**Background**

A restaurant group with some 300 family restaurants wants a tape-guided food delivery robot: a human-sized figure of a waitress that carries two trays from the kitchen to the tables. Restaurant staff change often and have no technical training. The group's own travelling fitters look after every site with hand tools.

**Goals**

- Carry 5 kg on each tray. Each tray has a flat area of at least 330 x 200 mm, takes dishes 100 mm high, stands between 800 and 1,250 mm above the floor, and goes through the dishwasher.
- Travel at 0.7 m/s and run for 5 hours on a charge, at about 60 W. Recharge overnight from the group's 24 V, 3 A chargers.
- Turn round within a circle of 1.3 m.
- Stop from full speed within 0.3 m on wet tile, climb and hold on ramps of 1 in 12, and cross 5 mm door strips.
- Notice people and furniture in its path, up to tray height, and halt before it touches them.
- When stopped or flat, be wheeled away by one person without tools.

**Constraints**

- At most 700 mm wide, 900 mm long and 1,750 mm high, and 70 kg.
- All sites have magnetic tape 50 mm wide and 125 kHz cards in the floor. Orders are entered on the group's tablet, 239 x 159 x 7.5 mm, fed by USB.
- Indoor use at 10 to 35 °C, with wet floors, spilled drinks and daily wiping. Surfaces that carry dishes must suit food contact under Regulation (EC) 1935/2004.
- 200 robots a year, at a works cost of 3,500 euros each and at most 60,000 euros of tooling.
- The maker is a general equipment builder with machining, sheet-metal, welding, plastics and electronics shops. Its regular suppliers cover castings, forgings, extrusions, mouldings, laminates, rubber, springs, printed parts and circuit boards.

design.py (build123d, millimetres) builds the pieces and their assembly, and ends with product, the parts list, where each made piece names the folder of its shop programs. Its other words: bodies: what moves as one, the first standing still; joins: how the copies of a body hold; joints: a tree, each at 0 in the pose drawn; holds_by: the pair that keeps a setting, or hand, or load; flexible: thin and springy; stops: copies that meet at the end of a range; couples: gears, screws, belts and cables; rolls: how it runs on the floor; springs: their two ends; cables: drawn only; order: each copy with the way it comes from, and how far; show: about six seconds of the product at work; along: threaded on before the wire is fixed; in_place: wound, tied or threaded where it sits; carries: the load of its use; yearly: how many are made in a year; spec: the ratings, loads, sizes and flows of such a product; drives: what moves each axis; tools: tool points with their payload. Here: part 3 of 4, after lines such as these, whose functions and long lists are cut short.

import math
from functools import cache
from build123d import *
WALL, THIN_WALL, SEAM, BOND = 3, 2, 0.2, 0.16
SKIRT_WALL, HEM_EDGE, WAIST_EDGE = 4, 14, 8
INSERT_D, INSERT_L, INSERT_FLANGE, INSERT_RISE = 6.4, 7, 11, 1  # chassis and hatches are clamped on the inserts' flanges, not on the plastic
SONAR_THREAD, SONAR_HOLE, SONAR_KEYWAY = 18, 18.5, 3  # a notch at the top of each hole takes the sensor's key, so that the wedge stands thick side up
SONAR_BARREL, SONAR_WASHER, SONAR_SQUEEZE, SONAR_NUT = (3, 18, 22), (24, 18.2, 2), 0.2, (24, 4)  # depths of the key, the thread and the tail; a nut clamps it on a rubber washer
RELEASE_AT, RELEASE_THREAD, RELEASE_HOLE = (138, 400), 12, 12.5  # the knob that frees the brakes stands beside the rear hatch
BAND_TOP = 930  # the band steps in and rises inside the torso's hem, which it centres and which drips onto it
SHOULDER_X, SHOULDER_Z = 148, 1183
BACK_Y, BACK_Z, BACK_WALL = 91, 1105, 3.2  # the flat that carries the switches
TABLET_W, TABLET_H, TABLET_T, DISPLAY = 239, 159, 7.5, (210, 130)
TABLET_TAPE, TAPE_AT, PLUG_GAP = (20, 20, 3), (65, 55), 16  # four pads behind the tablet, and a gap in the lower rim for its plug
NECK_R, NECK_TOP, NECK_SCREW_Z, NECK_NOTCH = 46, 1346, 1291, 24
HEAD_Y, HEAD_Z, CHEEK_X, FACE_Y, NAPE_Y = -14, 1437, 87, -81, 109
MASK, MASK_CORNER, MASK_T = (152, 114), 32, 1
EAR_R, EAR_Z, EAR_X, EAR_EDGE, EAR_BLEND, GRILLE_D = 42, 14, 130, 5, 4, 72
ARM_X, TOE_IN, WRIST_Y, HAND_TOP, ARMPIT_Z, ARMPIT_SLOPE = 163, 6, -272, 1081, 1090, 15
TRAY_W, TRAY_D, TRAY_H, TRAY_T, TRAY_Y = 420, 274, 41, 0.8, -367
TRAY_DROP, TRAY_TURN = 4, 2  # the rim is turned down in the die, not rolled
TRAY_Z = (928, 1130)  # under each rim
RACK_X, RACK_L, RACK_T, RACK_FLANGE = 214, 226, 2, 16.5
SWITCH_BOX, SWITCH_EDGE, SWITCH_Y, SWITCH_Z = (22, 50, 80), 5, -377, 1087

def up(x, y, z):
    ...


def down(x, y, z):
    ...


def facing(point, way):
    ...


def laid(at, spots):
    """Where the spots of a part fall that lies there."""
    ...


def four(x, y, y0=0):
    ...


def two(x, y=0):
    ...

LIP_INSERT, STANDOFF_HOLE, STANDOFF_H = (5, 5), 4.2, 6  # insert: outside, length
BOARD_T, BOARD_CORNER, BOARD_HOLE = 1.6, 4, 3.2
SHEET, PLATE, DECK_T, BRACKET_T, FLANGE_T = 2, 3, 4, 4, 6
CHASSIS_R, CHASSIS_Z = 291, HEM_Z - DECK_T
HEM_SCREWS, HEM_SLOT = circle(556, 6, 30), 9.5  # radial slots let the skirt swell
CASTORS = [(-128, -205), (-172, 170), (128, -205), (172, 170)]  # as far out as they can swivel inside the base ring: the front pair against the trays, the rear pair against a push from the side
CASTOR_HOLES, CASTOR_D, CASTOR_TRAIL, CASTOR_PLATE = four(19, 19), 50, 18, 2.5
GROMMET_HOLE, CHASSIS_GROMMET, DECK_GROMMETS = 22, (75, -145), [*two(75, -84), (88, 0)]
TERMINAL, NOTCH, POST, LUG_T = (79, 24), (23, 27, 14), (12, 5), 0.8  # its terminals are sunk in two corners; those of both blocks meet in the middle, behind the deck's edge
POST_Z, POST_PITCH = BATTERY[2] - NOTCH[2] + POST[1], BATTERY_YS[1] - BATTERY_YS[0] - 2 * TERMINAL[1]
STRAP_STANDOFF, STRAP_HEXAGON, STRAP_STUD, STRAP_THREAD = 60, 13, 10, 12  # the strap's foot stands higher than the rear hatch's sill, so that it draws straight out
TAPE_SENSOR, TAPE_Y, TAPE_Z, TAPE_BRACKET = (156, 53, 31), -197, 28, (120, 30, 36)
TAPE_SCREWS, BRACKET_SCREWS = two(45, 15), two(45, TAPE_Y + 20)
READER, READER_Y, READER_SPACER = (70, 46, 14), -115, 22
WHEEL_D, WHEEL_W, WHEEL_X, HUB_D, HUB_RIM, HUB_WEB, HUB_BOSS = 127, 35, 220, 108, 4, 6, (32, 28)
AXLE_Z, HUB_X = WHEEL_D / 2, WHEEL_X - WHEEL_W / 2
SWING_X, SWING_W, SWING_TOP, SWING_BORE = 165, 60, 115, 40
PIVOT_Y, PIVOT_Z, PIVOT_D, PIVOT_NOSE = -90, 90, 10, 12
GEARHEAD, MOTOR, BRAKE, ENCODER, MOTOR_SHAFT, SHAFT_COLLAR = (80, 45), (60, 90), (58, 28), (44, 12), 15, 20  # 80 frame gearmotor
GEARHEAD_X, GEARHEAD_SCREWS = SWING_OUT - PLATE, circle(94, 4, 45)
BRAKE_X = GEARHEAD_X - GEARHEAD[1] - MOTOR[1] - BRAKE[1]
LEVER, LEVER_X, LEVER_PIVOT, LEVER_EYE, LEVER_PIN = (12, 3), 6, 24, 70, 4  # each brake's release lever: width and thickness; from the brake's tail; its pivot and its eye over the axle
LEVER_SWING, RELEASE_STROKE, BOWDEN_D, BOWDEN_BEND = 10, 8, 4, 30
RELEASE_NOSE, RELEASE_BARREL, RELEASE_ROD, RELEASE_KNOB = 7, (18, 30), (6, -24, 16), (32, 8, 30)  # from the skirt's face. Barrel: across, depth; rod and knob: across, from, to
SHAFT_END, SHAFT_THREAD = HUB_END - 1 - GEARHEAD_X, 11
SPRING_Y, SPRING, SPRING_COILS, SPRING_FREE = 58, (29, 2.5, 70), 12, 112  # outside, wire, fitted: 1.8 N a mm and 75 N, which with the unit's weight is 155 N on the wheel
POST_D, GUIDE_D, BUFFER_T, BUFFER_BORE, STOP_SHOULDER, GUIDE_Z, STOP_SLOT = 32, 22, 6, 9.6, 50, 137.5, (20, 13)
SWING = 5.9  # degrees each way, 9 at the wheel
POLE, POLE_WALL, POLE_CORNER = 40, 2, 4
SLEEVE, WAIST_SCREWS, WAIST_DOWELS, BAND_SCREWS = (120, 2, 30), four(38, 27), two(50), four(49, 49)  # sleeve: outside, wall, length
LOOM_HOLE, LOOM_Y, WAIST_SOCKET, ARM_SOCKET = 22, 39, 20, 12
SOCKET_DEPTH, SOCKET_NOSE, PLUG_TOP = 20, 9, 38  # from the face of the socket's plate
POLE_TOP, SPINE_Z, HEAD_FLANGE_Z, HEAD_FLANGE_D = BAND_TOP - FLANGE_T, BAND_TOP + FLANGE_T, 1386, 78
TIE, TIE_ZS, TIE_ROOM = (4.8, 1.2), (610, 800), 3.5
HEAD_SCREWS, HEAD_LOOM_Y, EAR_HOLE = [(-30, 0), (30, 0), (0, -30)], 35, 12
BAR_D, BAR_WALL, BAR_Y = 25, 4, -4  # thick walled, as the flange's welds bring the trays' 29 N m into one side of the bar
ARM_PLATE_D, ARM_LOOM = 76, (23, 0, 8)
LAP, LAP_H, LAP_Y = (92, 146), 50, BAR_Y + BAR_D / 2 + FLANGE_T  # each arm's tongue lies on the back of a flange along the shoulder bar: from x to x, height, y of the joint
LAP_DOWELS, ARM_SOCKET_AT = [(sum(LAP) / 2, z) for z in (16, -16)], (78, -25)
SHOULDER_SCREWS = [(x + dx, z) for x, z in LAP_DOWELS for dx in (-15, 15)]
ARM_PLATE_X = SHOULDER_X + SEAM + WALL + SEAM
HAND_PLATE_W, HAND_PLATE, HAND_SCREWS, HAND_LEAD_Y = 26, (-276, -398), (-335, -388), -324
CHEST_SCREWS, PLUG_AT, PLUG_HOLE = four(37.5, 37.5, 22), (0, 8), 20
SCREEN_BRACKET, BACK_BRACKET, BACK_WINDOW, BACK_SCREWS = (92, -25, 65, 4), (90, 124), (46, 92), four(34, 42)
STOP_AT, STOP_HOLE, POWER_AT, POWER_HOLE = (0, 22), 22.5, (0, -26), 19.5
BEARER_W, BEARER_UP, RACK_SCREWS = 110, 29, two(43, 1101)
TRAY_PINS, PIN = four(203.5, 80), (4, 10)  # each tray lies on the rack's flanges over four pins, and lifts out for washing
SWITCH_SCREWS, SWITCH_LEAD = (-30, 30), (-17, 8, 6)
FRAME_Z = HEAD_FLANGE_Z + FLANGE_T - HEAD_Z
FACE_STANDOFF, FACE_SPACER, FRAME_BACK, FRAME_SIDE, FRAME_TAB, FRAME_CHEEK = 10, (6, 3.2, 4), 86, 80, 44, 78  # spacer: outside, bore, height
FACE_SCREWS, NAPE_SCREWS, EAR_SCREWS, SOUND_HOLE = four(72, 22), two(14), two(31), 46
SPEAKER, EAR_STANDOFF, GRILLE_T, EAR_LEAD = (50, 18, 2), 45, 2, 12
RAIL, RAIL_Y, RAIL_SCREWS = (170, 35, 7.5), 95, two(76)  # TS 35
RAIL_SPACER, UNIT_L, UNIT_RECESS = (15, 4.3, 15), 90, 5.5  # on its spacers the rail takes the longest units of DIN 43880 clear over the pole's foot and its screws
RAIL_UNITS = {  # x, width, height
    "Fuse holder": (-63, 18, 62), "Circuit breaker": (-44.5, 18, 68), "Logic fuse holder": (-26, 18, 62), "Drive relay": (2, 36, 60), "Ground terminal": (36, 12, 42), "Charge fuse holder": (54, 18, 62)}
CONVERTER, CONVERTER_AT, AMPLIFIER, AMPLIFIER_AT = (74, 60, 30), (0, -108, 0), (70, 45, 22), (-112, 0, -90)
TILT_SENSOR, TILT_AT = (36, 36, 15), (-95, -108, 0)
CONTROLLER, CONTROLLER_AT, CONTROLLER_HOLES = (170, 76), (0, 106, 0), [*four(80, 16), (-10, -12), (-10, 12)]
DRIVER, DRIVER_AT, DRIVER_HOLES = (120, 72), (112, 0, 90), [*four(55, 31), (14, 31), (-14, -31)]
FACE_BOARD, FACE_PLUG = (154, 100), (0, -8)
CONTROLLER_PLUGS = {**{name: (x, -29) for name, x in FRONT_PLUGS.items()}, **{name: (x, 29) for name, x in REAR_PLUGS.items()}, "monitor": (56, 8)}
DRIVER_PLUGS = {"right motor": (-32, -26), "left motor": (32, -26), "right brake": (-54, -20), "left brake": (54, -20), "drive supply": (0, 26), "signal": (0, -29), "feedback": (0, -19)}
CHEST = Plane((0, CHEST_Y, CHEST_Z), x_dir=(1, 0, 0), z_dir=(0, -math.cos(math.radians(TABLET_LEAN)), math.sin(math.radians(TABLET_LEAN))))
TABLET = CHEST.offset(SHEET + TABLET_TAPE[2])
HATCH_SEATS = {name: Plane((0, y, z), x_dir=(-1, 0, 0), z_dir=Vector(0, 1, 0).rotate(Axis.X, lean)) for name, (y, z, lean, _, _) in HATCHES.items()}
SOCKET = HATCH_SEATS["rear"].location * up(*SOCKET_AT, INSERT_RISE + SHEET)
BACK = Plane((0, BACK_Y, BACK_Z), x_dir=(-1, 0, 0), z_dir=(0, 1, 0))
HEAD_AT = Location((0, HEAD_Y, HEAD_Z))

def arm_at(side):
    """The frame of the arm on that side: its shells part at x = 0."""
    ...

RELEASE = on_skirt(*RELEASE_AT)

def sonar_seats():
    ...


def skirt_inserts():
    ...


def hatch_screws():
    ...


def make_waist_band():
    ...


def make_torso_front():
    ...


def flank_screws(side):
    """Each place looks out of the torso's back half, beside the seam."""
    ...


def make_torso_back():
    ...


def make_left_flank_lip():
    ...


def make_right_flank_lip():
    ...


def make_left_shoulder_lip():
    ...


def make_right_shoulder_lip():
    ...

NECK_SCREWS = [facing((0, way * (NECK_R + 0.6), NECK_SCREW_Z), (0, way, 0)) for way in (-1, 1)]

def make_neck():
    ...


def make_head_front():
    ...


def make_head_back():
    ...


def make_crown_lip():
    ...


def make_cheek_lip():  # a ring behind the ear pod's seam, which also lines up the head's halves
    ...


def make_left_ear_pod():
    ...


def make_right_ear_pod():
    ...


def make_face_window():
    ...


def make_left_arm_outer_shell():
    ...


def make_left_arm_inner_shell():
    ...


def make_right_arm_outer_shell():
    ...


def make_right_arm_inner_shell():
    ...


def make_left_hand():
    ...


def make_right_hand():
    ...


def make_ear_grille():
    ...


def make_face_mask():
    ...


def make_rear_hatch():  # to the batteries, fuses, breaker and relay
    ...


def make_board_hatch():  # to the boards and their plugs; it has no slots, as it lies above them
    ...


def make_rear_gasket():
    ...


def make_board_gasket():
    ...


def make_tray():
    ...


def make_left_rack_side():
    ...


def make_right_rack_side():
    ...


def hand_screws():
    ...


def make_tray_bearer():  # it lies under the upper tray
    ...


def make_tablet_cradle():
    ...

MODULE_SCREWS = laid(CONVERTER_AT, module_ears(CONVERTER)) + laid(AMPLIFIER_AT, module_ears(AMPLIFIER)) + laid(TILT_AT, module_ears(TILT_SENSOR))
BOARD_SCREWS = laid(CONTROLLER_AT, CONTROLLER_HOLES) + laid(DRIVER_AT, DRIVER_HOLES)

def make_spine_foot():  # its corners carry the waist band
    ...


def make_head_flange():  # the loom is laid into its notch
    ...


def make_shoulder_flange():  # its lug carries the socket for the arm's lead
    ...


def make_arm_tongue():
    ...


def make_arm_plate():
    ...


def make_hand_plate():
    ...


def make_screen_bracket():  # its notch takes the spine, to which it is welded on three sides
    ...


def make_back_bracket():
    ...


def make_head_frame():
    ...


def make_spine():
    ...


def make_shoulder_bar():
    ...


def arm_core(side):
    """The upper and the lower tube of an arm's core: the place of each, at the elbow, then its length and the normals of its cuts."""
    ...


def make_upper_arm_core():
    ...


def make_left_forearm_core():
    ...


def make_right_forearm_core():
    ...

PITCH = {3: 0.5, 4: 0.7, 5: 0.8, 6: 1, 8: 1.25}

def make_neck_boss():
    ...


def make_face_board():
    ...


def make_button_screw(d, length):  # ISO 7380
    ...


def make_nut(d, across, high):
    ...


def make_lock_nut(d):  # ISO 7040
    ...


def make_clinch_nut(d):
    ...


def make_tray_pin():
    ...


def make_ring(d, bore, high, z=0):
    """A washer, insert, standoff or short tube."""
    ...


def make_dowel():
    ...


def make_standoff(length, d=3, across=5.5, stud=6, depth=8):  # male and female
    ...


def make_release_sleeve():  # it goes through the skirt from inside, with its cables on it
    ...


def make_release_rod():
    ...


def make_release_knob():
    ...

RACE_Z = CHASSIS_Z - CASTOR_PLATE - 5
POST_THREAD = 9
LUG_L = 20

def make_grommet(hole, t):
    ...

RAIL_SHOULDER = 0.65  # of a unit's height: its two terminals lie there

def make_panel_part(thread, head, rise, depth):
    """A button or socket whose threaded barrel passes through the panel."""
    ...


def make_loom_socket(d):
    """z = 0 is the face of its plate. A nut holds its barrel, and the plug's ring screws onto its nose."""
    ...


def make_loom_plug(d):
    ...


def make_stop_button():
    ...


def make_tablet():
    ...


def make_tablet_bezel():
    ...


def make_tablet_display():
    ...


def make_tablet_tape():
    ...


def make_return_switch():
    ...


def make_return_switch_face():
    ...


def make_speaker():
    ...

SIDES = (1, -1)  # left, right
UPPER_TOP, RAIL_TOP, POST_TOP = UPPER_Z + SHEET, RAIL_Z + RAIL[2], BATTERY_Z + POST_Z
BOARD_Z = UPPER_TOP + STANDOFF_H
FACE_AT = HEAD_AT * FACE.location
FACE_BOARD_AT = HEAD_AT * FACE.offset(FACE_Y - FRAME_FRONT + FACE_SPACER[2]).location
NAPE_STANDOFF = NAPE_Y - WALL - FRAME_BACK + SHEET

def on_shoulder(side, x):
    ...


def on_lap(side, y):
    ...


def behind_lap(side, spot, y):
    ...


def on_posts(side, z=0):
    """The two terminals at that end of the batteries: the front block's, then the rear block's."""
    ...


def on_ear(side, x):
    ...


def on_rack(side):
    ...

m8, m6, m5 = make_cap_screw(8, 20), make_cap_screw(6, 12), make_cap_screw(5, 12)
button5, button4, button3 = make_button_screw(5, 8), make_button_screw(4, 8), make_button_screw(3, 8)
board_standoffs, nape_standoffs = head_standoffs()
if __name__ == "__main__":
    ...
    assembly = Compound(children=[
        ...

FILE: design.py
        RELEASE.location * make_release_sleeve(),  # Release sleeve-1
        RELEASE.location * make_release_rod(),  # Release rod-1
        RELEASE.location * make_nut(RELEASE_THREAD, 17, 4),  # Release nut-1
        RELEASE.location * make_release_knob(),  # Release knob-1
        *[down(x, y, CHASSIS_Z) * make_button_screw(5, 12) for x, y in HEM_SCREWS],  # Hem screw
        HATCH_SEATS["rear"].offset(INSERT_RISE).location * make_rear_hatch(),  # Rear hatch-1
        HATCH_SEATS["rear"].offset(INSERT_RISE).location * make_rear_gasket(),  # Rear gasket-1
        HATCH_SEATS["board"].offset(INSERT_RISE).location * make_board_hatch(),  # Board hatch-1
        HATCH_SEATS["board"].offset(INSERT_RISE).location * make_board_gasket(),  # Board gasket-1
        *[place * up(0, 0, INSERT_RISE + SHEET) * button5 for place in hatch_screws()],  # Hatch screw
        SOCKET * make_panel_part(16, 19, 6, 18),  # Charging socket-1
        SOCKET * down(0, 0, -SHEET) * make_nut(16, 19, 3),  # Socket nut-1
        up(0, 0, 0) * make_waist_band(),  # Waist band-1
        *[down(x, y, BAND_TOP - WALL) * button4 for x, y in BAND_SCREWS],  # Band screw

        up(0, 0, BAND_TOP) * make_spine_foot(),  # Spine foot-1
        up(0, 0, SPINE_Z) * make_spine(),  # Spine-1
        up(0, 0, HEAD_FLANGE_Z) * make_head_flange(),  # Head flange-1
        *[up(0, BAR_Y, 0) * on_shoulder(s, POLE / 2) * make_shoulder_bar() for s in SIDES],  # Shoulder bar
        *[on_lap(s, LAP_Y - FLANGE_T / 2) * make_shoulder_flange() for s in SIDES],  # Shoulder flange
        *[behind_lap(s, spot, LAP_Y - FLANGE_T) * make_dowel() for s in SIDES for spot in LAP_DOWELS],  # Shoulder dowel
        *[behind_lap(s, ARM_SOCKET_AT, LAP_Y) * make_loom_socket(ARM_SOCKET) for s in SIDES],  # Shoulder socket
        *[behind_lap(s, ARM_SOCKET_AT, LAP_Y - FLANGE_T) * down(0, 0, 0) * make_nut(ARM_SOCKET, 15, 3) for s in SIDES],  # Shoulder socket nut
        up(0, 0, 0) * make_screen_bracket(),  # Screen bracket-1
        up(0, 0, BACK_Z) * make_back_bracket(),  # Back bracket-1
        *[facing((0, way * POLE / 2, NECK_SCREW_Z), (0, way, 0)) * make_neck_boss() for way in (-1, 1)],  # Neck boss
        *[up(x, y, SPINE_Z) * m6 for x, y in WAIST_SCREWS],  # Waist screw
        up(0, -LOOM_Y, BAND_TOP) * make_loom_plug(WAIST_SOCKET),  # Front waist plug-1
        up(0, LOOM_Y, BAND_TOP) * make_loom_plug(WAIST_SOCKET),  # Waist plug-1
        *[up(0, LOOM_Y, BACK_Z + z) * make_grommet(LOOM_HOLE, BRACKET_T) for z in (-BACK_BRACKET[1] / 2, BACK_BRACKET[1] / 2 - BRACKET_T)],  # Bracket grommet
        up(0, 0, 0) * make_torso_front(),  # Torso front-1
        up(0, 0, 0) * make_left_flank_lip(),  # Left flank lip-1
        up(0, 0, 0) * make_right_flank_lip(),  # Right flank lip-1
        up(0, 0, 0) * make_left_shoulder_lip(),  # Left shoulder lip-1
        up(0, 0, 0) * make_right_shoulder_lip(),  # Right shoulder lip-1
        *[place * up(0, 0, -WALL - BOND) * make_ring(LIP_INSERT[0], 4, LIP_INSERT[1], -LIP_INSERT[1]) for s in SIDES for place in flank_screws(s)],  # Lip insert
        CHEST.location * make_tablet_cradle(),  # Tablet cradle-1
        *[CHEST.location * up(x, y, SHEET) * make_button_screw(4, 10) for x, y in CHEST_SCREWS],  # Chest screw
        *[CHEST.location * up(x, y, SHEET) * make_tablet_tape() for x, y in four(*TAPE_AT)],  # Tablet tape
        TABLET.location * make_tablet(),  # Tablet-1
        TABLET.location * make_tablet_bezel(),  # Tablet bezel-1
        TABLET.location * make_tablet_display(),  # Tablet display-1
        up(0, 0, 0) * make_torso_back(),  # Torso back-1
        *[BACK.location * up(x, y, 0) * button4 for x, y in BACK_SCREWS],  # Back screw
        *[place * button4 for s in SIDES for place in flank_screws(s)],  # Flank screw
        BACK.location * up(*STOP_AT, 0) * make_stop_button(),  # Emergency stop button-1
        BACK.location * down(*STOP_AT, -BACK_WALL) * make_nut(22, 26, 5),  # Stop button nut-1
        BACK.location * up(*POWER_AT, 0) * make_panel_part(19, 22, 2.5, 34),  # Power switch-1
        BACK.location * down(*POWER_AT, -BACK_WALL) * make_nut(19, 22, 3),  # Power switch nut-1

        *[on_shoulder(s, ARM_PLATE_X) * make_arm_plate() for s in SIDES],  # Arm plate
        *[on_lap(s, LAP_Y + FLANGE_T / 2) * make_arm_tongue() for s in SIDES],  # Arm tongue

        *[arm_core(s)[0][0] * make_upper_arm_core() for s in SIDES],  # Upper arm core
        arm_core(1)[1][0] * make_left_forearm_core(),  # Left forearm core-1
        arm_core(-1)[1][0] * make_right_forearm_core(),  # Right forearm core-1
        *[arm_at(s) * up(0, 0, HAND_TOP) * make_hand_plate() for s in SIDES],  # Hand plate
        arm_at(1) * make_left_arm_inner_shell(),  # Left arm inner shell-1
        arm_at(1) * make_left_arm_outer_shell(),  # Left arm outer shell-1
        arm_at(1) * make_left_hand(),  # Left hand-1
        arm_at(-1) * make_right_arm_inner_shell(),  # Right arm inner shell-1
        arm_at(-1) * make_right_arm_outer_shell(),  # Right arm outer shell-1
        arm_at(-1) * make_right_hand(),  # Right hand-1
        *[behind_lap(s, spot, LAP_Y + FLANGE_T) * m6 for s in SIDES for spot in SHOULDER_SCREWS],  # Shoulder screw
        *[behind_lap(s, ARM_SOCKET_AT, LAP_Y) * make_loom_plug(ARM_SOCKET) for s in SIDES],  # Shoulder plug
        *[on_shoulder(s, ARM_PLATE_X + FLANGE_T) * down(-ARM_LOOM[0], 0, 0) * make_grommet(ARM_LOOM[2], FLANGE_T) for s in SIDES],  # Shoulder grommet

        up(0, 0, 0) * make_neck(),  # Neck-1
        *[place * button3 for place in NECK_SCREWS],  # Neck screw
        HEAD_AT * make_head_frame(),  # Head frame-1
        *[up(x, y, HEAD_Z + FRAME_Z + SHEET) * button5 for x, y in HEAD_SCREWS],  # Head screw
        up(0, HEAD_LOOM_Y, HEAD_Z + FRAME_Z) * make_grommet(LOOM_HOLE, SHEET),  # Neck grommet-1
        *[HEAD_AT * facing((s * (FRAME_SIDE - SHEET), 0, EAR_Z - EAR_LEAD), (s, 0, 0)) * make_grommet(EAR_HOLE, SHEET) for s in SIDES],  # Ear grommet
        *[HEAD_AT * place * make_ring(*FACE_SPACER, SHEET) for place in board_standoffs],  # Face board spacer
        *[HEAD_AT * place * down(0, 0, 0) * make_button_screw(3, 12) for place in board_standoffs],  # Face board screw
        *[on_ear(s, FRAME_SIDE - SHEET) * down(x, y, 0) * make_clinch_nut(3) for s in SIDES for x, y in EAR_SCREWS],  # Ear nut
        *[HEAD_AT * place * make_ring(STANDOFF_HOLE, 3, NAPE_STANDOFF) for place in nape_standoffs],  # Nape standoff
        FACE_BOARD_AT * make_face_board(),  # Face board-1
        *[FACE_BOARD_AT * up(x, y, BOARD_T) * make_nut(3, 5.5, FACE_STANDOFF) for x, y in FACE_SCREWS],  # Face standoff
        HEAD_AT * make_head_front(),  # Head front-1
        HEAD_AT * make_crown_lip(),  # Crown lip-1
        *[HEAD_AT * Rot(0, turn, 0) * make_cheek_lip() for turn in (0, 180)],  # Cheek lip
        FACE_AT * make_face_mask(),  # Face mask-1
        *[FACE_AT * up(x, y, MASK_T) * button3 for x, y in FACE_SCREWS],  # Face screw
        FACE_AT * up(0, 0, SEAM / 2) * make_face_window(),  # Face window-1
        HEAD_AT * make_head_back(),  # Head back-1
        *[HEAD_AT * facing((x, NAPE_Y, z), (0, 1, 0)) * button3 for x, z in NAPE_SCREWS],  # Nape screw
        *[on_ear(s, FRAME_SIDE) * up(x, y, 0) * make_standoff(EAR_STANDOFF) for s in SIDES for x, y in EAR_SCREWS],  # Ear standoff
        *[on_ear(s, EAR_X - WALL) * make_speaker() for s in SIDES],  # Speaker
        HEAD_AT * make_left_ear_pod(),  # Left ear pod-1
        HEAD_AT * make_right_ear_pod(),  # Right ear pod-1
        *[on_ear(s, EAR_X) * make_ear_grille() for s in SIDES],  # Ear grille
        *[on_ear(s, EAR_X + GRILLE_T) * up(x, y, 0) * make_button_screw(3, 12) for s in SIDES for x, y in EAR_SCREWS],  # Ear screw

        up(0, TRAY_Y, HAND_TOP) * make_tray_bearer(),  # Tray bearer-1
        *[up(x, y, HAND_TOP + PLATE) * button5 for x, y in hand_screws()],  # Hand screw
        up(RACK_X, TRAY_Y, 0) * make_left_rack_side(),  # Left rack side-1
        up(-RACK_X, TRAY_Y, 0) * make_right_rack_side(),  # Right rack side-1
        *[facing((s * RACK_X, TRAY_Y + y, z), (s, 0, 0)) * make_button_screw(5, 12) for s in SIDES for y, z in RACK_SCREWS],  # Rack screw
        *[facing((s * (RACK_X - RACK_T - PLATE), TRAY_Y + y, z), (-s, 0, 0)) * make_lock_nut(5) for s in SIDES for y, z in RACK_SCREWS],  # Rack nut
        *[on_rack(s) * make_return_switch() for s in SIDES],  # Return switch
        *[on_rack(s) * make_return_switch_face() for s in SIDES],  # Return switch face
        *[on_rack(s) * down(0, z, -RACK_T) * button3 for s in SIDES for z in SWITCH_SCREWS],  # Switch screw
        *[up(0, TRAY_Y, z + SEAM / 2) * make_tray() for z in TRAY_Z],  # Tray
        *[up(-x, TRAY_Y + y, z - TRAY_DROP - RACK_T) * make_tray_pin() for x, y in TRAY_PINS for z in TRAY_Z],  # Tray pin
    ])


# ---------------------------------------------------------------- product
def made(material, finish, *names):
    return {name: {"folder": name.lower().replace(" ", "_"), "material": material, "finish": finish} for name in names}


def standard(size, *names, **more):
    return {name: {"bought": size, **more} for name in names}


def unit(name, finish, material, grams, *threads):
    return {"bought": name, "finish": finish, "material": material, "grams": grams, **({"threads": list(threads)} if threads else {})}


def thread(d, start, end, male=False, pitch=None):
    return {"male": male, "d": d, "pitch": pitch or PITCH[d], "from": list(start), "to": list(end)}


def copies(name, first, last=None):
    return [f"{name}-{k}" for k in range(first, (last or first) + 1)]


def of_side(name, k, each=1):
    return copies(name, (k - 1) * each + 1, k * each)


def put(names, way=None, travel=30):
    return {"put": names if isinstance(names, list) else [names], **({"from": list(way), "travel": travel} if way else {})}


def lead_in(names, *moves):
    """Put in along several straight moves, listed from their place outward."""
    return {"put": names, "path": [[round(v, 3) for v in move] for move in moves]}


def group(name, *steps):
    return {"group": name, "steps": list(steps)}


UP, DOWN, FRONT, REAR = (0, 0, 1), (0, 0, -1), (0, -1, 0), (0, 1, 0)
REAR_OUT, BOARD_OUT = (seat.z_dir for seat in HATCH_SEATS.values())
HANDS = [(1, 1, "Left"), (2, -1, "Right")]
CASTOR_NAMES = ["front right", "rear right", "front left", "rear left"]


def drive_steps(k, side, hand):
    out, back = (side, 0, 0), (-side, 0, 0)
    return [
        group(f"{hand} pivot", put(f"Pivot block-{k}"), put(f"Pivot bush-{2 * k - 1}", out), put(f"Pivot bush-{2 * k}", back)),
        group(f"{hand} drive", put(f"{hand} swing arm-1"), put([f"{name}-{k}" for name in ("Gearmotor", "Gearmotor shaft", "Motor brake", "Brake lever", "Encoder")], back, 100),
              put(of_side("Gearhead screw, thread lock", k, 4), out, 15), put(f"@{hand} pivot", DOWN, 50), put(f"Pivot screw-{k}", out, 80), put(f"Pivot nut-{k}", back, 20),
              put(f"Key-{k}", UP, 10), put([f"Wheel hub-{k}", f"Tyre-{k}"], out, 40), put(f"End washer-{k}", out), put(f"Hub screw, thread lock-{k}", out)),
        put(f"@{hand} drive", DOWN, 120), put(of_side("Block screw", k, 4), DOWN, 25)]


def arm_steps(k, side, hand):
    out, back = (side, 0, 0), (-side, 0, 0)
    return [
        group(f"{hand} arm", put(f"Upper arm core-{k}"), put(f"{hand} forearm core-1", FRONT), put(f"Arm plate-{k}", back), put(f"Arm tongue-{k}", back), put(f"Hand plate-{k}", UP),
              put(f"Shoulder grommet-{k}", back), put(f"{hand} arm inner shell-1", back, 90), put(f"{hand} arm outer shell-1", out, 90), put(f"{hand} hand-1", DOWN, 70)),
        lead_in([f"@{hand} arm"], (0, 7, 0), (150 * side, 0, 0)), put(of_side("Shoulder screw", k, 4), REAR, 15), put(f"Shoulder plug-{k}", REAR, 15)]


def ear_steps(k, side, hand):
    out = (side, 0, 0)
    return [put(of_side("Ear standoff", k, 2), out, 20), group(f"{hand} ear", put(f"{hand} ear pod-1"), put(f"Speaker-{k}", (-side, 0, 0), 60)),
            put(f"@{hand} ear", out, 60), put(f"Ear grille-{k}", out), put(of_side("Ear screw", k, 2), out)]


def rack_steps(k, side, hand):
    out = (side, 0, 0)
    return [group(f"{hand} rack side", put(f"{hand} rack side-1"), put(of_side("Tray pin", k, 4), DOWN, 12), put([f"Return switch-{k}", f"Return switch face-{k}"], out), put(of_side("Switch screw", k, 2), (-side, 0, 0))),
            put(f"@{hand} rack side", out, 40), put(of_side("Rack screw", k, 2), out), put(of_side("Rack nut", k, 2), (-side, 0, 0), 15)]


def lead(d, colour, *corners, start="frame", end="frame", bend=0):
    """A cable along straight runs, with a bend of that radius, and of 3.5 diameters at least, at each corner."""
    corners = [Vector(c) for c in corners]
    ways = [(b - a).normalized() for a, b in zip(corners, corners[1:])]
    through = [(start, corners[0], ways[0])]
    for before, corner, after, a, b in zip(corners, corners[1:], corners[2:], ways, ways[1:]):
        reach = min(max(max(3.5 * d, bend) * math.tan(math.radians(a.get_angle(b)) / 2), 5), (corner - before).length * 0.49, (after - corner).length * 0.49)
        through += [("frame", corner - a * reach, a), ("frame", corner + b * reach, b)]
    through.append((end, corners[-1], ways[-1]))
    return {"d": d, "finish": f"{colour} rubber", "through": [[name, [round(v, 2) for v in point], [round(v, 3) for v in way]] for name, point, way in through]}


def from_plug(name, rise, dx=0):
    """From a plug of the controller, or else of the motor driver, straight up."""
    at, (x, y) = (CONTROLLER_AT, CONTROLLER_PLUGS[name]) if name in CONTROLLER_PLUGS else (DRIVER_AT, DRIVER_PLUGS[name])
    return [(*laid(at, [(x + dx, y)])[0], BOARD_Z + BOARD_T + z) for z in (0, rise)]


def to_terminal(name, way, z, dx=0):
    """Down from that height into the front (-1) or rear (1) terminal of a unit on the rail."""
    x, _, high = RAIL_UNITS[name]
    return [(x + dx, RAIL_Y + way * (UNIT_L / 2 - 12), level) for level in (z, RAIL_TOP + RAIL_SHOULDER * high)]


def to_module(at, size, x):
    """Into the side of a module that looks toward the pole."""
    return [(*spot, UPPER_TOP + 14) for spot in laid(at, [(x, size[1] / 2 + 22), (x, size[1] / 2)])]


def to_case(x, d):
    """Down onto a motor's or brake's case, ahead of the release cable."""
    return [(x, -16, 150), (x, -16, AXLE_Z + math.sqrt((d / 2) ** 2 - 16 ** 2))]


def down_middle(name, rise, x, y, z, dx=0):
    """From a plug through the upper deck's opening down to that height."""
    foot, top = from_plug(name, rise, dx)
    return [foot, top, (x, y, top[2]), (x, y, z)]


def up_pole(face, x):
    """Under the ties on the pole's front (-1) or rear (1) face, and up into the waist socket on that side."""
    y, end = face * (POLE + TIE_ROOM) / 2, BAND_TOP - SOCKET_DEPTH
    return [(x, y, TIE_ZS[0] - 25), (x, y, TIE_ZS[1] + 25), (x * 0.7, face * LOOM_Y, end - 25), (x * 0.7, face * LOOM_Y, end)]


def from_waist(face, x, dy, z):
    """Out of the waist plug on that side, up to that height."""
    return [(x, face * LOOM_Y + dy, BAND_TOP + PLUG_TOP), (x, face * LOOM_Y + dy, z)]


def inward(place, *depths):
    return [(place * up(0, 0, -depth)).position for depth in depths]


def cables():
    (gx, gy), (sx, sy), hole = CHASSIS_GROMMET, DECK_GROMMETS[2], lambda y, z: CHEST.from_local_coords((0, y, z))
    plug_z, reader_z, head = TAPE_Z + TAPE_SENSOR[2] / 2, CHASSIS_Z - READER_SPACER - 8, HEAD_Z + FRAME_Z
    converter, amplifier = (lambda x: to_module(CONVERTER_AT, CONVERTER, x)), (lambda x: to_module(AMPLIFIER_AT, AMPLIFIER, x))
    sonars = [inward(seat, 48, SONAR_BARREL[2]) for seat in sonar_seats()]
    plus, minus = ([(place * up(-LUG_L - x, 0, z)).position for x, z in ((0, 0), (26, 0), (26, 140))] for place in on_posts(-1, 2.5))
    found = [
        lead(3.5, "red", *plus, *to_terminal("Fuse holder", 1, plus[-1].Z)),
        lead(3.5, "black", *minus, (33, 160, minus[-1].Z), *to_terminal("Ground terminal", 1, minus[-1].Z, -3)),
        lead(3.5, "red", *to_terminal("Fuse holder", -1, 365, 2)[::-1], *to_terminal("Circuit breaker", -1, 365, 6)),
        lead(3, "red", *to_terminal("Fuse holder", -1, 420, -3)[::-1], *to_terminal("Charge fuse holder", -1, 420)),
        lead(3.5, "red", *to_terminal("Circuit breaker", 1, 360, -4)[::-1], *to_terminal("Drive relay", 1, 360)),
        lead(3.5, "red", *to_terminal("Circuit breaker", 1, 390, 0)[::-1], *to_terminal("Logic fuse holder", 1, 390, 6)),
        lead(3.5, "red", *down_middle("drive supply", 44, 53, 4, 360, -3.6), (42, 36, 367), *to_terminal("Drive relay", -1, 375, 10)),
        lead(3.5, "black", *down_middle("drive supply", 44, 54, -4, 345, 3.6), (60, 30, 345), *to_terminal("Ground terminal", -1, 350, 3)),
        lead(1.6, "red", *down_middle("supply", 24, -36, 42, 400, -2.5), *to_terminal("Logic fuse holder", -1, 380)),
        lead(1.6, "black", *down_middle("supply", 28, -30, 44, 377, 2.5), *to_terminal("Ground terminal", -1, 360, -3)),
        lead(3, "grey", *down_middle("coil", 28, -19, 48, 390), *to_terminal("Drive relay", -1, 365, -10)),
        # The socket's leads lie in a loop, so that the hatch can be laid aside
        lead(3, "red", *inward(SOCKET * up(-2.5, 0, 0), 18, 40), (66, 175, 430), (60, 135, 430), *to_terminal("Charge fuse holder", 1, 380)),
        lead(3, "black", *inward(SOCKET * up(2.5, 0, 0), 18, 40), (50, 175, 430), (42, 135, 430), *to_terminal("Ground terminal", 1, 380, 3)),
        lead(2.5, "grey", *down_middle("charger", 28, -12, 52, 432), (-60, 140, 420), (40, 165, 400), *inward(SOCKET * up(0, -4, 0), 55, 18)),
        lead(3.5, "red", *from_plug("converter", 34), (-49, 0, 498), *converter(-25)),
        lead(3, "red", *converter(-32)[::-1], *amplifier(25)),
        lead(3, "grey", *from_plug("voice", 58), (-60, 50, 520), *amplifier(-25)),
        lead(4, "grey", *from_plug("driver", 54), *from_plug("signal", 54)[::-1]),
        lead(4, "grey", *from_plug("monitor", 46), *from_plug("feedback", 46)[::-1]),
        lead(4, "black", *down_middle("tape", 26, 46, 28, 420), (sx + 3.5, sy + 3.5, 310), (sx + 3.5, sy + 3.5, 200), (gx + 3.5, gy - 2, 120), (gx + 3.5, gy - 2, plug_z), (0, gy - 8, plug_z), (0, TAPE_Y + 16, plug_z)),
        lead(3, "grey", *down_middle("reader", 26, 40, 34, 420), (sx - 3.5, sy + 3.5, 310), (sx - 3.5, sy + 3.5, 215), (gx - 3.5, gy + 3, 125), (gx - 3.5, gy + 3, 26), (45, gy - 26, 26), (20, gy - 22, 26), (20, READER_Y - READER[1] / 2, reader_z)),
        lead(3, "grey", *from_plug("tilt", 42), (-76, -50, 506), *to_module(TILT_AT, TILT_SENSOR, 10)),
        # The five sensors' leads meet in one plug
        *(lead(3, "grey", *from_plug("sonars", 66, dx), *by, *sonar) for sonar, dx, by in zip(sonars, (-6, -3, 3, 6), ([], [(-44, 30, 530)], [(-36, 30, 530), (-34, -40, 530)], [(70, 40, 530)]))),
        lead(3, "grey", *down_middle("sonars", 40, -42, 30, 400), (-40, -40, 370), *sonars[4]),
        # Up the pole to the two waist sockets
        lead(3, "black", *from_plug("tablet", 76), (30, 30, 548), (27, -36, 560), *up_pole(-1, 2)),
        lead(3, "red", *converter(-2)[::-1], *up_pole(-1, -2)),
        *(lead(1.6, colour, *from_plug(name, 84 + 2 * way, 1.25 * way), *up_pole(1, side * (7.5 + 1.1 * way))) for name, side in (("power switch", -1), ("stop", 1)) for colour, way in (("red", -1), ("brown", 1))),
        lead(3, "grey", *from_plug("face", 80), (0, 60, 550), *up_pole(1, 0)),
        # From the waist plugs on. The tablet's USB lead, which has the serial adapter, runs behind it to the socket in its lower edge
        lead(2.5, "black", *from_waist(-1, 0, -3, 1130), hole(PLUG_AT[1] + 26, -45), hole(PLUG_AT[1] - 1, SHEET + 1.5), hole(10 - TABLET_H / 2, SHEET + 1.5), hole(2 - TABLET_H / 2, SHEET + TABLET_TAPE[2])),
        # The leads of the back's two switches lie in a loop, so that it can be laid aside. The black one is the return of the power switch's ring light
        *(lead(1.6, colour, *from_waist(1, side * (4 + 1.2 * way), 4 - 1.2 * way, BACK_Z + 14 + 2 * way),
               (side * (70 + 3 * way), 50, BACK_Z + 14 + 2 * way), (side * (70 + 3 * way), 64 + 3 * way, BACK_Z + z - 16), (side * 30, 64 + 3 * way, BACK_Z + z), (side * r, 64 + 3 * way, BACK_Z + z))
          for side, z, r, lamp in ((-1, POWER_AT[1], 8, [("black", 2.5)]), (1, STOP_AT[1], 10, [])) for colour, way in (("red", -1), ("brown", 1), *lamp)),
        lead(3, "grey", *from_waist(1, 0, -2, 1200), (13, 29, 1250), (13, 29, 1340), (0, HEAD_LOOM_Y + 2, 1370), (0, HEAD_LOOM_Y + 2, head + 34), *inward(FACE_BOARD_AT * up(*FACE_PLUG, 0), 40, 0)),
    ]
    for k, side, hand in HANDS:
        name, arm = hand.lower(), lambda *point: (arm_at(side) * up(side * point[0], *point[1:])).position
        (deck_x, deck_y), switch_z, socket = DECK_GROMMETS[2 - k], SWITCH_Z + SWITCH_LEAD[0], behind_lap(side, ARM_SOCKET_AT, LAP_Y)
        motor_x, brake_x, encoder_x = (side * x for x in (BRAKE_X + BRAKE[1] + 20, BRAKE_X + BRAKE[1] / 2, BRAKE_X - ENCODER[1] / 2))
        eye_z, round_batteries = AXLE_Z + LEVER_EYE, [(124, 134, 160)] if side > 0 else [(131, 130, 190), (131, 58, 190), (-124, 58, 155)]
        found += [
            lead(5, "black", *down_middle(f"{name} motor", 38, 36 + side * 10, -36 + side * 12, 410), (deck_x + side * 2.5, deck_y, 310), (deck_x + side * 2.5, deck_y, 170),
                 *to_case(motor_x, MOTOR[0]), end=f"{name} swing arm"),
            lead(3, "blue", *down_middle(f"{name} brake", 32, 28 + side * 10, -44 + side * 6, 410), (deck_x - side * 3.5, deck_y, 310), (deck_x - side * 3.5, deck_y, 170),
                 *to_case(brake_x, BRAKE[0]), end=f"{name} swing arm"),
            lead(2.5, "brown", *down_middle("levers", 36, side * 38, 18, 410, side * 1.5), (deck_x - side, deck_y + 5, 310), (deck_x - side, deck_y + 5, 176),
                 *to_case(brake_x + side * 6, BRAKE[0]), end=f"{name} swing arm"),
            lead(BOWDEN_D, "black", *inward(RELEASE.location * up(side * 3.5, 0, 0), RELEASE_BARREL[1], 80), *round_batteries, (side * 124, 0, eye_z), (side * (BRAKE_X + LEVER_X + LEVER[1] / 2), 0, eye_z),
                 start="release knob", end=f"{name} brake lever", bend=BOWDEN_BEND),
            lead(3.5, "grey", *down_middle(f"{name} encoder", 26, 30 + side * 4, 38 - side * 10, 410), (sx + side * 3.5, sy - 3.5, 300), (sx + side * 3.5, sy - 3.5, 235), (encoder_x, -20, 170), (encoder_x, 0, 135),
                 (encoder_x, 0, AXLE_Z + ENCODER[0] / 2), end=f"{name} swing arm"),
            lead(3, "grey", *from_plug("switches", 72, side * 3), (side * 40, 34, 538), (side * 36, -30, 545), *up_pole(-1, side * 6)),
            lead(3, "grey", *from_waist(-1, side * 4, 2, 1090), *inward(socket, SOCKET_DEPTH + 30, SOCKET_DEPTH)),
            lead(3, "grey", *inward(socket, -PLUG_TOP, -PLUG_TOP - 20), (side * 90, 70, 1120), (side * 126, -ARM_LOOM[0], 1135), (side * 126, -ARM_LOOM[0], SHOULDER_Z),
                 (side * 176, -ARM_LOOM[0], SHOULDER_Z), arm(6, -64, 1000), arm(-8, -90, 950), arm(-15, -130, 950), arm(-7, -200, 984), arm(0, WRIST_Y, 1035.5), arm(0, HAND_LEAD_Y + 16, 1061),
                 arm(4, HAND_LEAD_Y, switch_z), arm(50, HAND_LEAD_Y, switch_z), (side * 188, SWITCH_Y, switch_z), (side * (RACK_X - SWITCH_LEAD[2]), SWITCH_Y, switch_z)),
            lead(2.5, "black", *amplifier(side * 4 - 6)[::-1], (side * 3.5 - 10, 32 + side * 2, 520), *up_pole(1, side * 3.5)),
            lead(2.5, "black", *from_waist(1, side * 3.5, -4.5, 1200), (side * 8, 26, 1250), (side * 8, 26, 1340), (side * 3, HEAD_LOOM_Y - 2, 1370), (side * 3, HEAD_LOOM_Y - 2, head + 25),
                 (side * 50, HEAD_Y, HEAD_Z + EAR_Z - EAR_LEAD), (side * (EAR_X - WALL - SPEAKER[1]), HEAD_Y, HEAD_Z + EAR_Z - EAR_LEAD))]
    return found


WHITE, RED, DARK = "white paint", "#d9261c paint", "dark grey paint"
GEARMOTOR = "DC gear motor 24 V 60 W 3.4 A, 25:1, 3.8 N m at 120 rpm, 450 N on its shaft, with spring-applied brake 24 V 5 W 0.12 N m, its release lever and lever switch, suppression capacitors and magnetic encoder"
CASTOR, WHEEL = "swivel plate castor 50 mm, 40 kg", "drive wheel 127 x 35, polyurethane cast on aluminium, bore 15 with keyway"
TOUCH_SWITCH, SCREEN = "touch switch 12 to 30 V with light and screw terminals, 80 x 50", "10.1 inch touch tablet 239 x 159 x 7.5, USB 5 V 8 W"
PULL_CONTROL = "pull control with two Bowden cables and adjusters, 8 stroke, detent at both ends, panel sleeve M12 x 1"
CONNECTORS = {"Waist": (WAIST_SOCKET, 12, 25), "Front waist": (WAIST_SOCKET, 9, 25), "Shoulder": (ARM_SOCKET, 3, 8)}  # thread, pins, grams

product = {
    "name": "Restaurant food delivery robot",
    "yearly": 200,
    "pieces": {
        **made("PA6", WHITE, "Skirt"),
        **made("ABS", RED, "Waist band", "Torso front", "Torso back", "Head front", "Head back"),
        **made("ABS", WHITE, "Neck", "Left ear pod", "Right ear pod", "Left arm inner shell", "Left arm outer shell", "Right arm inner shell", "Right arm outer shell", "Left hand", "Right hand"),
        **made("acrylic", "#6a22e0 clear", "Face window"),
        **made("acrylic", "white plastic", "Ear grille"),
        **made("ABS", "black plastic", "Face mask"),
        **made("ABS", "red plastic", "Left flank lip", "Right flank lip", "Left shoulder lip", "Right shoulder lip", "Crown lip", "Cheek lip"),
        **made("stainless steel 304", "stainless steel", "Tray", "Left rack side", "Right rack side", "Tray bearer"),
        **made("mild steel S235", WHITE, "Chassis plate", "Base ring", "Battery tray"),
        **made("mild steel S235", DARK, "Pole foot", "Pole", "Pole flange", "Pole sleeve", "Spine foot", "Spine", "Head flange", "Shoulder bar", "Shoulder flange", "Screen bracket", "Back bracket", "Neck boss",
               "Arm plate", "Arm tongue", "Upper arm core", "Left forearm core", "Right forearm core", "Hand plate"),
        **made("mild steel S235", "zinc steel", "Middle deck", "Upper deck", "Left swing arm", "Right swing arm", "Battery strap", "End washer"),
        **made("free-cutting steel 11SMnPb30", "zinc steel", "Pillar"),
        **made("aluminium 6061-T6", "aluminium", "Pivot block", "Spring post"),
        **made("aluminium 5052-H32", "aluminium", "Tape sensor bracket", "Head frame", "Tablet cradle"),
        **made("aluminium 5052-H32", WHITE, "Rear hatch", "Board hatch"),
        **made("phosphor bronze", "bronze", "Pivot bush"),
        **made("acetal (POM)", "black plastic", "Reader spacer"),
        **made("spring steel", "blackened steel", "Suspension spring"),
        **made("rubber NBR", "black rubber", "Buffer"),
        **made("foam", "black foam", "Battery pad", "Rear gasket", "Board gasket"),
        **made("FR4", "green plastic", "Controller board", "Motor driver board"),
        **made("FR4", "#6a22e0 plastic", "Face board"),
        # Besides those named so, every screw in a metal thread below the neck takes thread lock, except on ABS, which it cracks, on the hatches and on the terminals
        **standard("ISO4762 M8x20", "Pillar screw", "Deck screw", "Post screw", "Foot screw"),
        **standard("ISO4762 M6x20", "Block screw"),
        **standard("ISO4762 M6x12", "Castor screw", "Strap screw", "Waist screw", "Shoulder screw"),
        **standard("ISO4762 M5x12", "Gearhead screw, thread lock", "Hub screw, thread lock"),
        **standard("ISO4762 M5x8", "Terminal screw"),
        **standard("ISO4762 M4x30", "Reader screw"),
        **standard("ISO7380 M5x12", "Rack screw", finish="stainless steel"),
        **standard("ISO7380 M5x12", "Hem screw"),
        **standard("ISO7380 M5x8", "Hatch screw", "Head screw", "Hand screw"),
        **standard("ISO7380 M4x20", "Rail screw"),
        **standard("ISO7380 M4x10", "Chest screw"),
        **standard("ISO7380 M4x8", "Tape sensor screw", "Bracket screw", "Module screw", "Band screw", "Back screw", "Flank screw"),
        **standard("ISO7380 M3x12", "Ear screw", "Face board screw"),
        **standard("ISO7380 M3x8", "Board screw", "Nape screw", "Switch screw"),
        **standard("ISO7380 M3x8", "Neck screw", "Face screw", finish="blackened steel"),
        **standard("ISO2338 5x12", "Waist dowel", "Shoulder dowel"),
        **standard("ISO7040 M8", "Pivot nut", "Foot nut"),
        **standard("ISO7040 M5", "Rack nut", finish="stainless steel"),
        **standard("CLINCH M6", "Chassis nut"),
        **standard("CLINCH M4", "Module nut"),
        **standard("CLINCH M3", "Ear nut"),
        **standard("ISO7089 M10", "Buffer washer"),
        **standard("INSERT M4x5", "Lip insert"),
        **standard("STANDOFF M3x8", "Board standoff"),
        **standard(f"STANDOFF M3x{NAPE_STANDOFF}", "Nape standoff"),
        "Insert": unit("flanged heat-set insert M5 x 8, flange 11", "brass", "brass", 1.4, thread(5, (0, 0, INSERT_RISE), (0, 0, -INSERT_L))),
        "Pivot screw": unit("shoulder screw ISO 7379 10 x 60, M8", "blackened steel", "steel", 50, thread(8, (0, 0, -SWING_W), (0, 0, -SWING_W - 13), True)),
        "Stop screw": unit("shoulder screw ISO 7379 10 x 50, M8", "blackened steel", "steel", 44, thread(8, (0, 0, -STOP_SHOULDER), (0, 0, -STOP_SHOULDER - 13), True)),
        "Key": unit("parallel key DIN 6885 5 x 5 x 20", "steel", "steel C45", 4),
        "Ear standoff": unit(f"hexagon standoff M3 x {EAR_STANDOFF}, male and female", "brass", "brass", 9, thread(3, (0, 0, 0), (0, 0, -6), True), thread(3, (0, 0, EAR_STANDOFF), (0, 0, EAR_STANDOFF - 8))),
        "Strap standoff": unit(f"hexagon standoff M6 x {STRAP_STANDOFF}, {STRAP_HEXAGON} across flats, male and female", "zinc steel", "steel", 68,
                               thread(6, (0, 0, 0), (0, 0, -STRAP_STUD), True), thread(6, (0, 0, STRAP_STANDOFF), (0, 0, STRAP_STANDOFF - STRAP_THREAD))),
        "Face standoff": unit(f"hexagon standoff M3 x {FACE_STANDOFF}, tapped through", "brass", "brass", 2, thread(3, (0, 0, 0), (0, 0, FACE_STANDOFF))),
        "Face board spacer": unit("spacer sleeve 6 x 3.2 x 4", "aluminium", "aluminium", 0.2),
        "Tray pin": unit("stainless pin 4 x 10 with a tapered end", "stainless steel", "stainless steel 304", 1),
        "Cable tie": {**unit("cable tie 4.8 x 200", "black plastic", "PA6", 1.2), "flexible": True},
        "Edge trim": unit("edge protection strip for 2 mm sheet, 396 long", "black rubber", "rubber", 9),
        **{name: unit(f"cable grommet for a {hole} mm hole in {t} mm", "black rubber", "rubber", grams) for name, hole, t, grams in (
            ("Grommet", GROMMET_HOLE, DECK_T, 2), ("Bracket grommet", LOOM_HOLE, BRACKET_T, 2), ("Shoulder grommet", ARM_LOOM[2], FLANGE_T, 0.4),
            ("Neck grommet", LOOM_HOLE, SHEET, 1.5), ("Ear grommet", EAR_HOLE, SHEET, 0.5))},
        **{f"{place} {name}": part for place, (d, pins, grams) in CONNECTORS.items() for nose in [((0, 0, 3), (0, 0, SOCKET_NOSE))] for name, part in (
            ("socket", unit(f"circular panel socket GX{d}, {pins} pins, keyed, 5 A", "chrome", "zinc", grams, thread(d, (0, 0, 0), (0, 0, -12), True, 1), thread(d, *nose, True, 1))),
            ("plug", unit(f"circular cable plug GX{d}, {pins} pins, keyed, 5 A", "chrome", "zinc", 1.5 * grams, thread(d, *nose, pitch=1))))},
        **{f"{place} socket nut": unit(f"panel nut M{d} x 1", "chrome", "brass", round(d / 6), thread(d, (0, 0, 0), (0, 0, 3), pitch=1)) for place, d in (("Waist", WAIST_SOCKET), ("Shoulder", ARM_SOCKET))},
        "Gearmotor": unit(GEARMOTOR, "dark grey paint", "steel", 1900, *(thread(5, (x, y, 0), (x, y, -12)) for x, y in GEARHEAD_SCREWS)),
        "Gearmotor shaft": unit(GEARMOTOR, "steel", "steel", 100, thread(5, (0, 0, SHAFT_END), (0, 0, SHAFT_END - SHAFT_THREAD))),
        "Motor brake": unit(GEARMOTOR, "zinc steel", "steel", 330),
        "Brake lever": unit(GEARMOTOR, "zinc steel", "steel", 16),
        "Encoder": unit(GEARMOTOR, "black plastic", "ABS", 25),
        "Release sleeve": unit(PULL_CONTROL, "chrome", "brass", 55, thread(RELEASE_THREAD, (0, 0, RELEASE_NOSE), (0, 0, -SKIRT_WALL), True, 1)),
        "Release rod": unit(PULL_CONTROL, "stainless steel", "stainless steel", 9, thread(RELEASE_ROD[0], (0, 0, RELEASE_ROD[2]), (0, 0, RELEASE_NOSE), True)),
        "Release nut": unit("panel nut M12 x 1, 17 across flats", "chrome", "brass", 4, thread(RELEASE_THREAD, (0, 0, 0), (0, 0, 4), pitch=1)),
        "Release knob": unit("mushroom knob 32, M6", "black plastic", "PA6", 10, thread(RELEASE_ROD[0], (0, 0, RELEASE_KNOB[1]), (0, 0, RELEASE_ROD[2]))),
        "Wheel hub": unit(WHEEL, "aluminium", "aluminium", 290),
        "Tyre": unit(WHEEL, "grey rubber", "TPU", 140),
        "Castor plate": unit(CASTOR, "zinc steel", "steel", 70),
        "Castor fork": unit(CASTOR, "zinc steel", "steel", 80),
        "Castor wheel": unit(CASTOR, "grey rubber", "TPU", 40),
        "Battery": unit("sealed lead-acid battery 12 V 20 Ah", "black plastic", "ABS", 6000, *(thread(5, (x, y, POST_Z), (x, y, POST_Z - POST_THREAD)) for x, y in two(*TERMINAL))),
        "Link fuse": unit("bolt-down fuse 30 A 32 V, M5 at 30", "copper", "copper", 4),
        "Cable lug": unit("insulated crimp ring lug M5, 2.5 mm2", "copper", "copper", 1.5),
        "Terminal cover": unit("insulating cover for two battery terminals", "red rubber", "rubber", 9),
        "Mounting rail": unit("top-hat rail TS 35 x 7.5, 170 long", "zinc steel", "steel", 55),
        "Rail spacer": unit("spacer sleeve 15 x 4.3 x 15", "aluminium", "aluminium", 7),
        "Fuse holder": unit("rail fuse holder with 20 A fuse", "light grey plastic", "PA6 V0", 60),
        "Logic fuse holder": unit("rail fuse holder with 3 A fuse", "light grey plastic", "PA6 V0", 60),
        "Charge fuse holder": unit("rail fuse holder with 5 A fuse", "light grey plastic", "PA6 V0", 60),
        "Circuit breaker": unit("rail circuit breaker 16 A DC, one pole", "white plastic", "PA6 V0", 110),
        "Drive relay": unit("rail relay, coil 24 V 1 W, contact 30 A", "blue plastic", "PA6 V0", 130),
        "Ground terminal": unit("rail terminal block 4 mm2, four wires", "grey plastic", "PA6 V0", 25),
        "Converter": unit("DC converter 24 V to 5 V 5 A", "aluminium", "aluminium", 220),
        "Voice amplifier": unit("voice module with amplifier 5 V 2 x 3 W", "black plastic", "ABS", 60),
        "Card reader": unit("RFID card reader 125 kHz 5 V", "black plastic", "ABS", 60),
        "Tape sensor": unit("magnetic tape guide sensor 24 V 2 W", "blue plastic", "ABS", 150, *(thread(4, (x, 0, z), (x, -8, z)) for x, z in TAPE_SCREWS)),
        "Ultrasonic sensor": unit("ultrasonic distance sensor 5 V, beam 60 degrees, keyed barrel M18 x 1 with an 18 degree bezel", "white plastic", "ABS", 12,
                                  thread(SONAR_THREAD, (0, 0, -SONAR_BARREL[0]), (0, 0, -SONAR_BARREL[1]), True, 1)),
        "Sensor washer": unit("rubber washer 24 x 18.2 x 2", "black rubber", "rubber EPDM", 0.5),
        "Sensor nut": unit("panel nut M18 x 1", "black plastic", "PA6", 1, thread(SONAR_THREAD, (0, 0, 0), (0, 0, SONAR_NUT[1]), pitch=1)),
        "Tilt sensor": unit("tilt sensor 5 V with gyroscope and accelerometer, serial, 100 readings a second", "black plastic", "ABS", 20),
        "Charging socket": unit("charging socket GX16, three pins, 5 A", "chrome", "zinc", 15, thread(16, (0, 0, 0), (0, 0, -14), True, 1)),
        "Socket nut": unit("panel nut M16 x 1", "chrome", "brass", 3, thread(16, (0, 0, 0), (0, 0, 3), pitch=1)),
        "Emergency stop button": unit("emergency stop button 22 mm, latching, 24 V 3 A", "red plastic", "PA6 V0", 45, thread(22, (0, 0, 0), (0, 0, -14), True, 1)),
        "Stop button nut": unit("panel nut M22 x 1", "black plastic", "PA6", 2, thread(22, (0, 0, 0), (0, 0, 5), pitch=1)),
        "Power switch": unit("latching power switch 19 mm with ring light, 24 V 5 A", "stainless steel", "stainless steel", 22, thread(19, (0, 0, 0), (0, 0, -14), True, 1)),
        "Power switch nut": unit("panel nut M19 x 1", "chrome", "brass", 4, thread(19, (0, 0, 0), (0, 0, 3), pitch=1)),
        "Tablet": unit(SCREEN, "black plastic", "aluminium", 370),
        "Tablet tape": unit("self-adhesive hook-and-loop pad 20 x 20, 3 thick, 20 N to part", "black plastic", "PA6", 0.5),
        "Tablet bezel": unit(SCREEN, "black plastic", "PC", 30),
        "Tablet display": unit(SCREEN, "#5f9be8 plastic", "glass", 70),
        "Return switch": unit(TOUCH_SWITCH, "aluminium", "aluminium", 90, *(thread(3, (0, z, 0), (0, z, 8)) for z in SWITCH_SCREWS)),

        "Return switch face": unit(TOUCH_SWITCH, "#1c1840 plastic", "acrylic", 9),
        "Speaker": unit("loudspeaker 50 mm, 4 ohm 3 W", "black plastic", "steel", 45),
    },
    "bodies": {
        "frame": ["Chassis plate-1"],
        **{f"{hand.lower()} swing arm": [f"{hand} swing arm-1", *(f"{name}-{k}" for name in ("Pivot screw", "Pivot nut", "Gearmotor", "Motor brake", "Encoder")), *of_side("Gearhead screw, thread lock", k, 4)]
           for k, _, hand in HANDS},
        **{f"{hand.lower()} wheel": [f"{name}-{k}" for name in ("Gearmotor shaft", "Key", "Wheel hub", "Tyre", "End washer", "Hub screw, thread lock")] for k, _, hand in HANDS},
        **{f"{hand.lower()} brake lever": [f"Brake lever-{k}"] for k, _, hand in HANDS},
        "release knob": ["Release rod-1", "Release knob-1"],
        **{f"{name} castor fork": [f"Castor fork-{k}"] for k, name in enumerate(CASTOR_NAMES, 1)},
        **{f"{name} castor wheel": [f"Castor wheel-{k}"] for k, name in enumerate(CASTOR_NAMES, 1)},
    },
    "joins": [
        # MIG fillet welds; the battery tray is stitched, and the sleeve is tacked from inside
        *([a, b, "weld"] for a, b in [("Base ring-1", "Chassis plate-1"), ("Battery tray-1", "Chassis plate-1"), ("Pole foot-1", "Pole-1"), ("Pole flange-1", "Pole-1"), ("Pole sleeve-1", "Pole flange-1")]),
        *([name, "Spine-1", "weld"] for name in ["Spine foot-1", "Head flange-1", "Screen bracket-1", "Back bracket-1", *copies("Neck boss", 1, 2), *copies("Shoulder bar", 1, 2)]),
        *(join for k, _, hand in HANDS for join in [
            [f"Shoulder flange-{k}", f"Shoulder bar-{k}", "weld"], [f"Arm tongue-{k}", f"Arm plate-{k}", "weld"], [f"Arm plate-{k}", f"Upper arm core-{k}", "weld"],
            [f"{hand} forearm core-1", f"Upper arm core-{k}", "weld"], [f"Hand plate-{k}", f"{hand} forearm core-1", "weld"],
            [f"{hand} arm inner shell-1", f"Arm plate-{k}", "glue"], [f"{hand} arm outer shell-1", f"{hand} arm inner shell-1", "glue"],
            [f"{hand} hand-1", f"Hand plate-{k}", "glue"], [f"{hand} hand-1", f"{hand} arm outer shell-1", "glue"],
            [f"{hand} flank lip-1", "Torso front-1", "glue"], [f"{hand} shoulder lip-1", "Torso front-1", "glue"], [f"Return switch face-{k}", f"Return switch-{k}", "glue"],
            [f"Buffer-{2 * k - 1}", f"Spring post-{k}", "glue"], [f"Buffer-{2 * k}", f"Buffer washer-{k}", "glue"], [f"Buffer-{2 * k}", f"Stop screw-{k}", "press"],
            [f"Waist dowel-{k}", "Pole flange-1", "press"],
            *([bush, f"Pivot block-{k}", "press"] for bush in of_side("Pivot bush", k, 2)),
            *([dowel, f"Shoulder flange-{k}", "press"] for dowel in of_side("Shoulder dowel", k, 2)),
            *([f"Terminal cover-{k}", screw, "press"] for screw in of_side("Terminal screw", k, 2))]),
        *([name, "Head front-1", "glue"] for name in ["Crown lip-1", *copies("Cheek lip", 1, 2)]),
        *([name, "Skirt-1", "press"] for name in copies("Insert", 1, len(skirt_inserts()))),
        *([name, f"{hand} flank lip-1", "press"] for k, _, hand in HANDS for name in of_side("Lip insert", k, 2)),
        *([name, "Chassis plate-1", "press"] for name in copies("Chassis nut", 1, 26)),
        *([name, "Upper deck-1", "press"] for name in copies("Board standoff", 1, len(BOARD_SCREWS)) + copies("Module nut", 1, len(MODULE_SCREWS))),
        *([name, "Head frame-1", "press"] for name in copies("Nape standoff", 1, 2) + copies("Ear nut", 1, 4)),
        # TIG plug welds from below, before polishing
        *([name, f"{hand} rack side-1", "weld"] for k, _, hand in HANDS for name in of_side("Tray pin", k, 4)),
        *([tray, f"{hand} rack side-1", "rests"] for tray in copies("Tray", 1, 2) for _, _, hand in HANDS),
        *([name, "Pole-1", "tie"] for name in copies("Cable tie", 1, 2)),
        *([f"{name}-1", "Mounting rail-1", "snap"] for name in RAIL_UNITS),
        ["Battery pad-1", "Battery strap-1", "glue"], ["Face window-1", "Head front-1", "glue"], *([f"Speaker-{k}", f"{hand} ear pod-1", "glue"] for k, _, hand in HANDS),
        *([f"{name} gasket-1", f"{name} hatch-1", "glue"] for name in ("Rear", "Board")),
        *([tape, name, "glue"] for tape in copies("Tablet tape", 1, 4) for name in ("Tablet cradle-1", "Tablet-1")),
    ],
    # The arms trail, with the pivot as high as it is far ahead: a wheel gains as much load as it pushes, which carries the castors over a 6 mm edge, and loses as much as it brakes.
    #   The wheels bear 310 N of the laden 700. Braking, they grip with 116 N at a friction of 0.6, 89 at 0.4 and 72 at 0.3; under the brakes' full 94 N the rear castors just stay down.
    "joints": [
        *(joint for _, side, hand in HANDS for name in [hand.lower()] for joint in [
            {"name": f"{name} suspension", "type": "hinge", "on": "frame", "moves": f"{name} swing arm", "at": [side * SWING_X, PIVOT_Y, PIVOT_Z], "axis": [1, 0, 0], "range": [-SWING, SWING], "holds_by": "load"},
            {"name": f"{name} wheel", "type": "hinge", "on": f"{name} swing arm", "moves": f"{name} wheel", "at": [side * WHEEL_X, 0, AXLE_Z], "axis": [1, 0, 0]},
            {"name": f"{name} brake lever", "type": "hinge", "on": f"{name} swing arm", "moves": f"{name} brake lever", "at": [side * (BRAKE_X + LEVER_X), 0, AXLE_Z + LEVER_PIVOT], "axis": [0, side, 0],
             "range": [0, LEVER_SWING]}]),
        {"name": "brake release", "type": "slide", "on": "frame", "moves": "release knob", "at": list(RELEASE.origin), "axis": list(RELEASE.z_dir), "range": [0, RELEASE_STROKE],
         "holds_by": ["Release sleeve-1", "Release rod-1"]},
        *(joint for name, (x, y) in zip(CASTOR_NAMES, CASTORS) for joint in [
            {"name": f"{name} swivel", "type": "hinge", "on": "frame", "moves": f"{name} castor fork", "at": [x, y, RACE_Z], "axis": [0, 0, 1]},
            {"name": f"{name} castor", "type": "hinge", "on": f"{name} castor fork", "moves": f"{name} castor wheel", "at": [x, y + CASTOR_TRAIL, CASTOR_D / 2], "axis": [1, 0, 0]}]),
    ],
    # Pulled out, the knob holds both brakes off without any current, and the levers' switches break the stop line, so that the robot cannot drive.
    #   It is then wheeled with about 25 N; empty, it takes 43 N at the back's height to lift a castor.
    "couples": [{"follows": f"{hand.lower()} brake lever", "drive": "brake release", "ratio": LEVER_SWING / RELEASE_STROKE, "cable": True} for _, _, hand in HANDS],
    "stops": [{"joint": f"{hand.lower()} suspension", "at": at, "between": [f"{hand} swing arm-1", f"Buffer-{n}"]} for k, _, hand in HANDS for at, n in ((SWING, 2 * k - 1), (-SWING, 2 * k))],
    "springs": [{"copy": f"Suspension spring-{k}", "from": [f"{hand.lower()} swing arm", [side * SWING_X, SPRING_Y, SWING_TOP]], "to": ["frame", [side * SWING_X, SPRING_Y, SWING_TOP + SPRING[2]]]} for k, side, hand in HANDS],
    # The peak is the motor's at 6.5 A, to which its driver limits it. The speed is the gearmotor's; the controller keeps to 0.7 m/s, to 0.3 backward and where the tilt sensor finds a slope, and to ramps of 0.5 m/s2.
    # The brakes hold 2 x 3 N m at the wheels, or 94 N, which takes a friction of 0.44; laden on a slope of 1 in 12 it pulls with 58, which takes 0.23.
    "drives": [{"joint": f"{hand.lower()} wheel", "by": [f"Gearmotor-{k}", f"Gearmotor shaft-{k}"], "rated": 3.8, "peak": 7.5, "speed": 720, "brake": True} for k, _, hand in HANDS],
    "rolls": {"along": [0, -1, 0], "wheels": [["left wheel", "Tyre-1"], ["right wheel", "Tyre-2"], *([f"{name} castor", f"Castor wheel-{k}"] for k, name in enumerate(CASTOR_NAMES, 1))]},
    "tools": [{"on": f"Tray-{k}", "at": [0, TRAY_Y, z - TRAY_H + TRAY_T], "payload_kg": 5} for k, z in enumerate(TRAY_Z, 1)],
    "carries": [{"on": [f"Tray-{k}"], "newtons": 50} for k in (1, 2)],
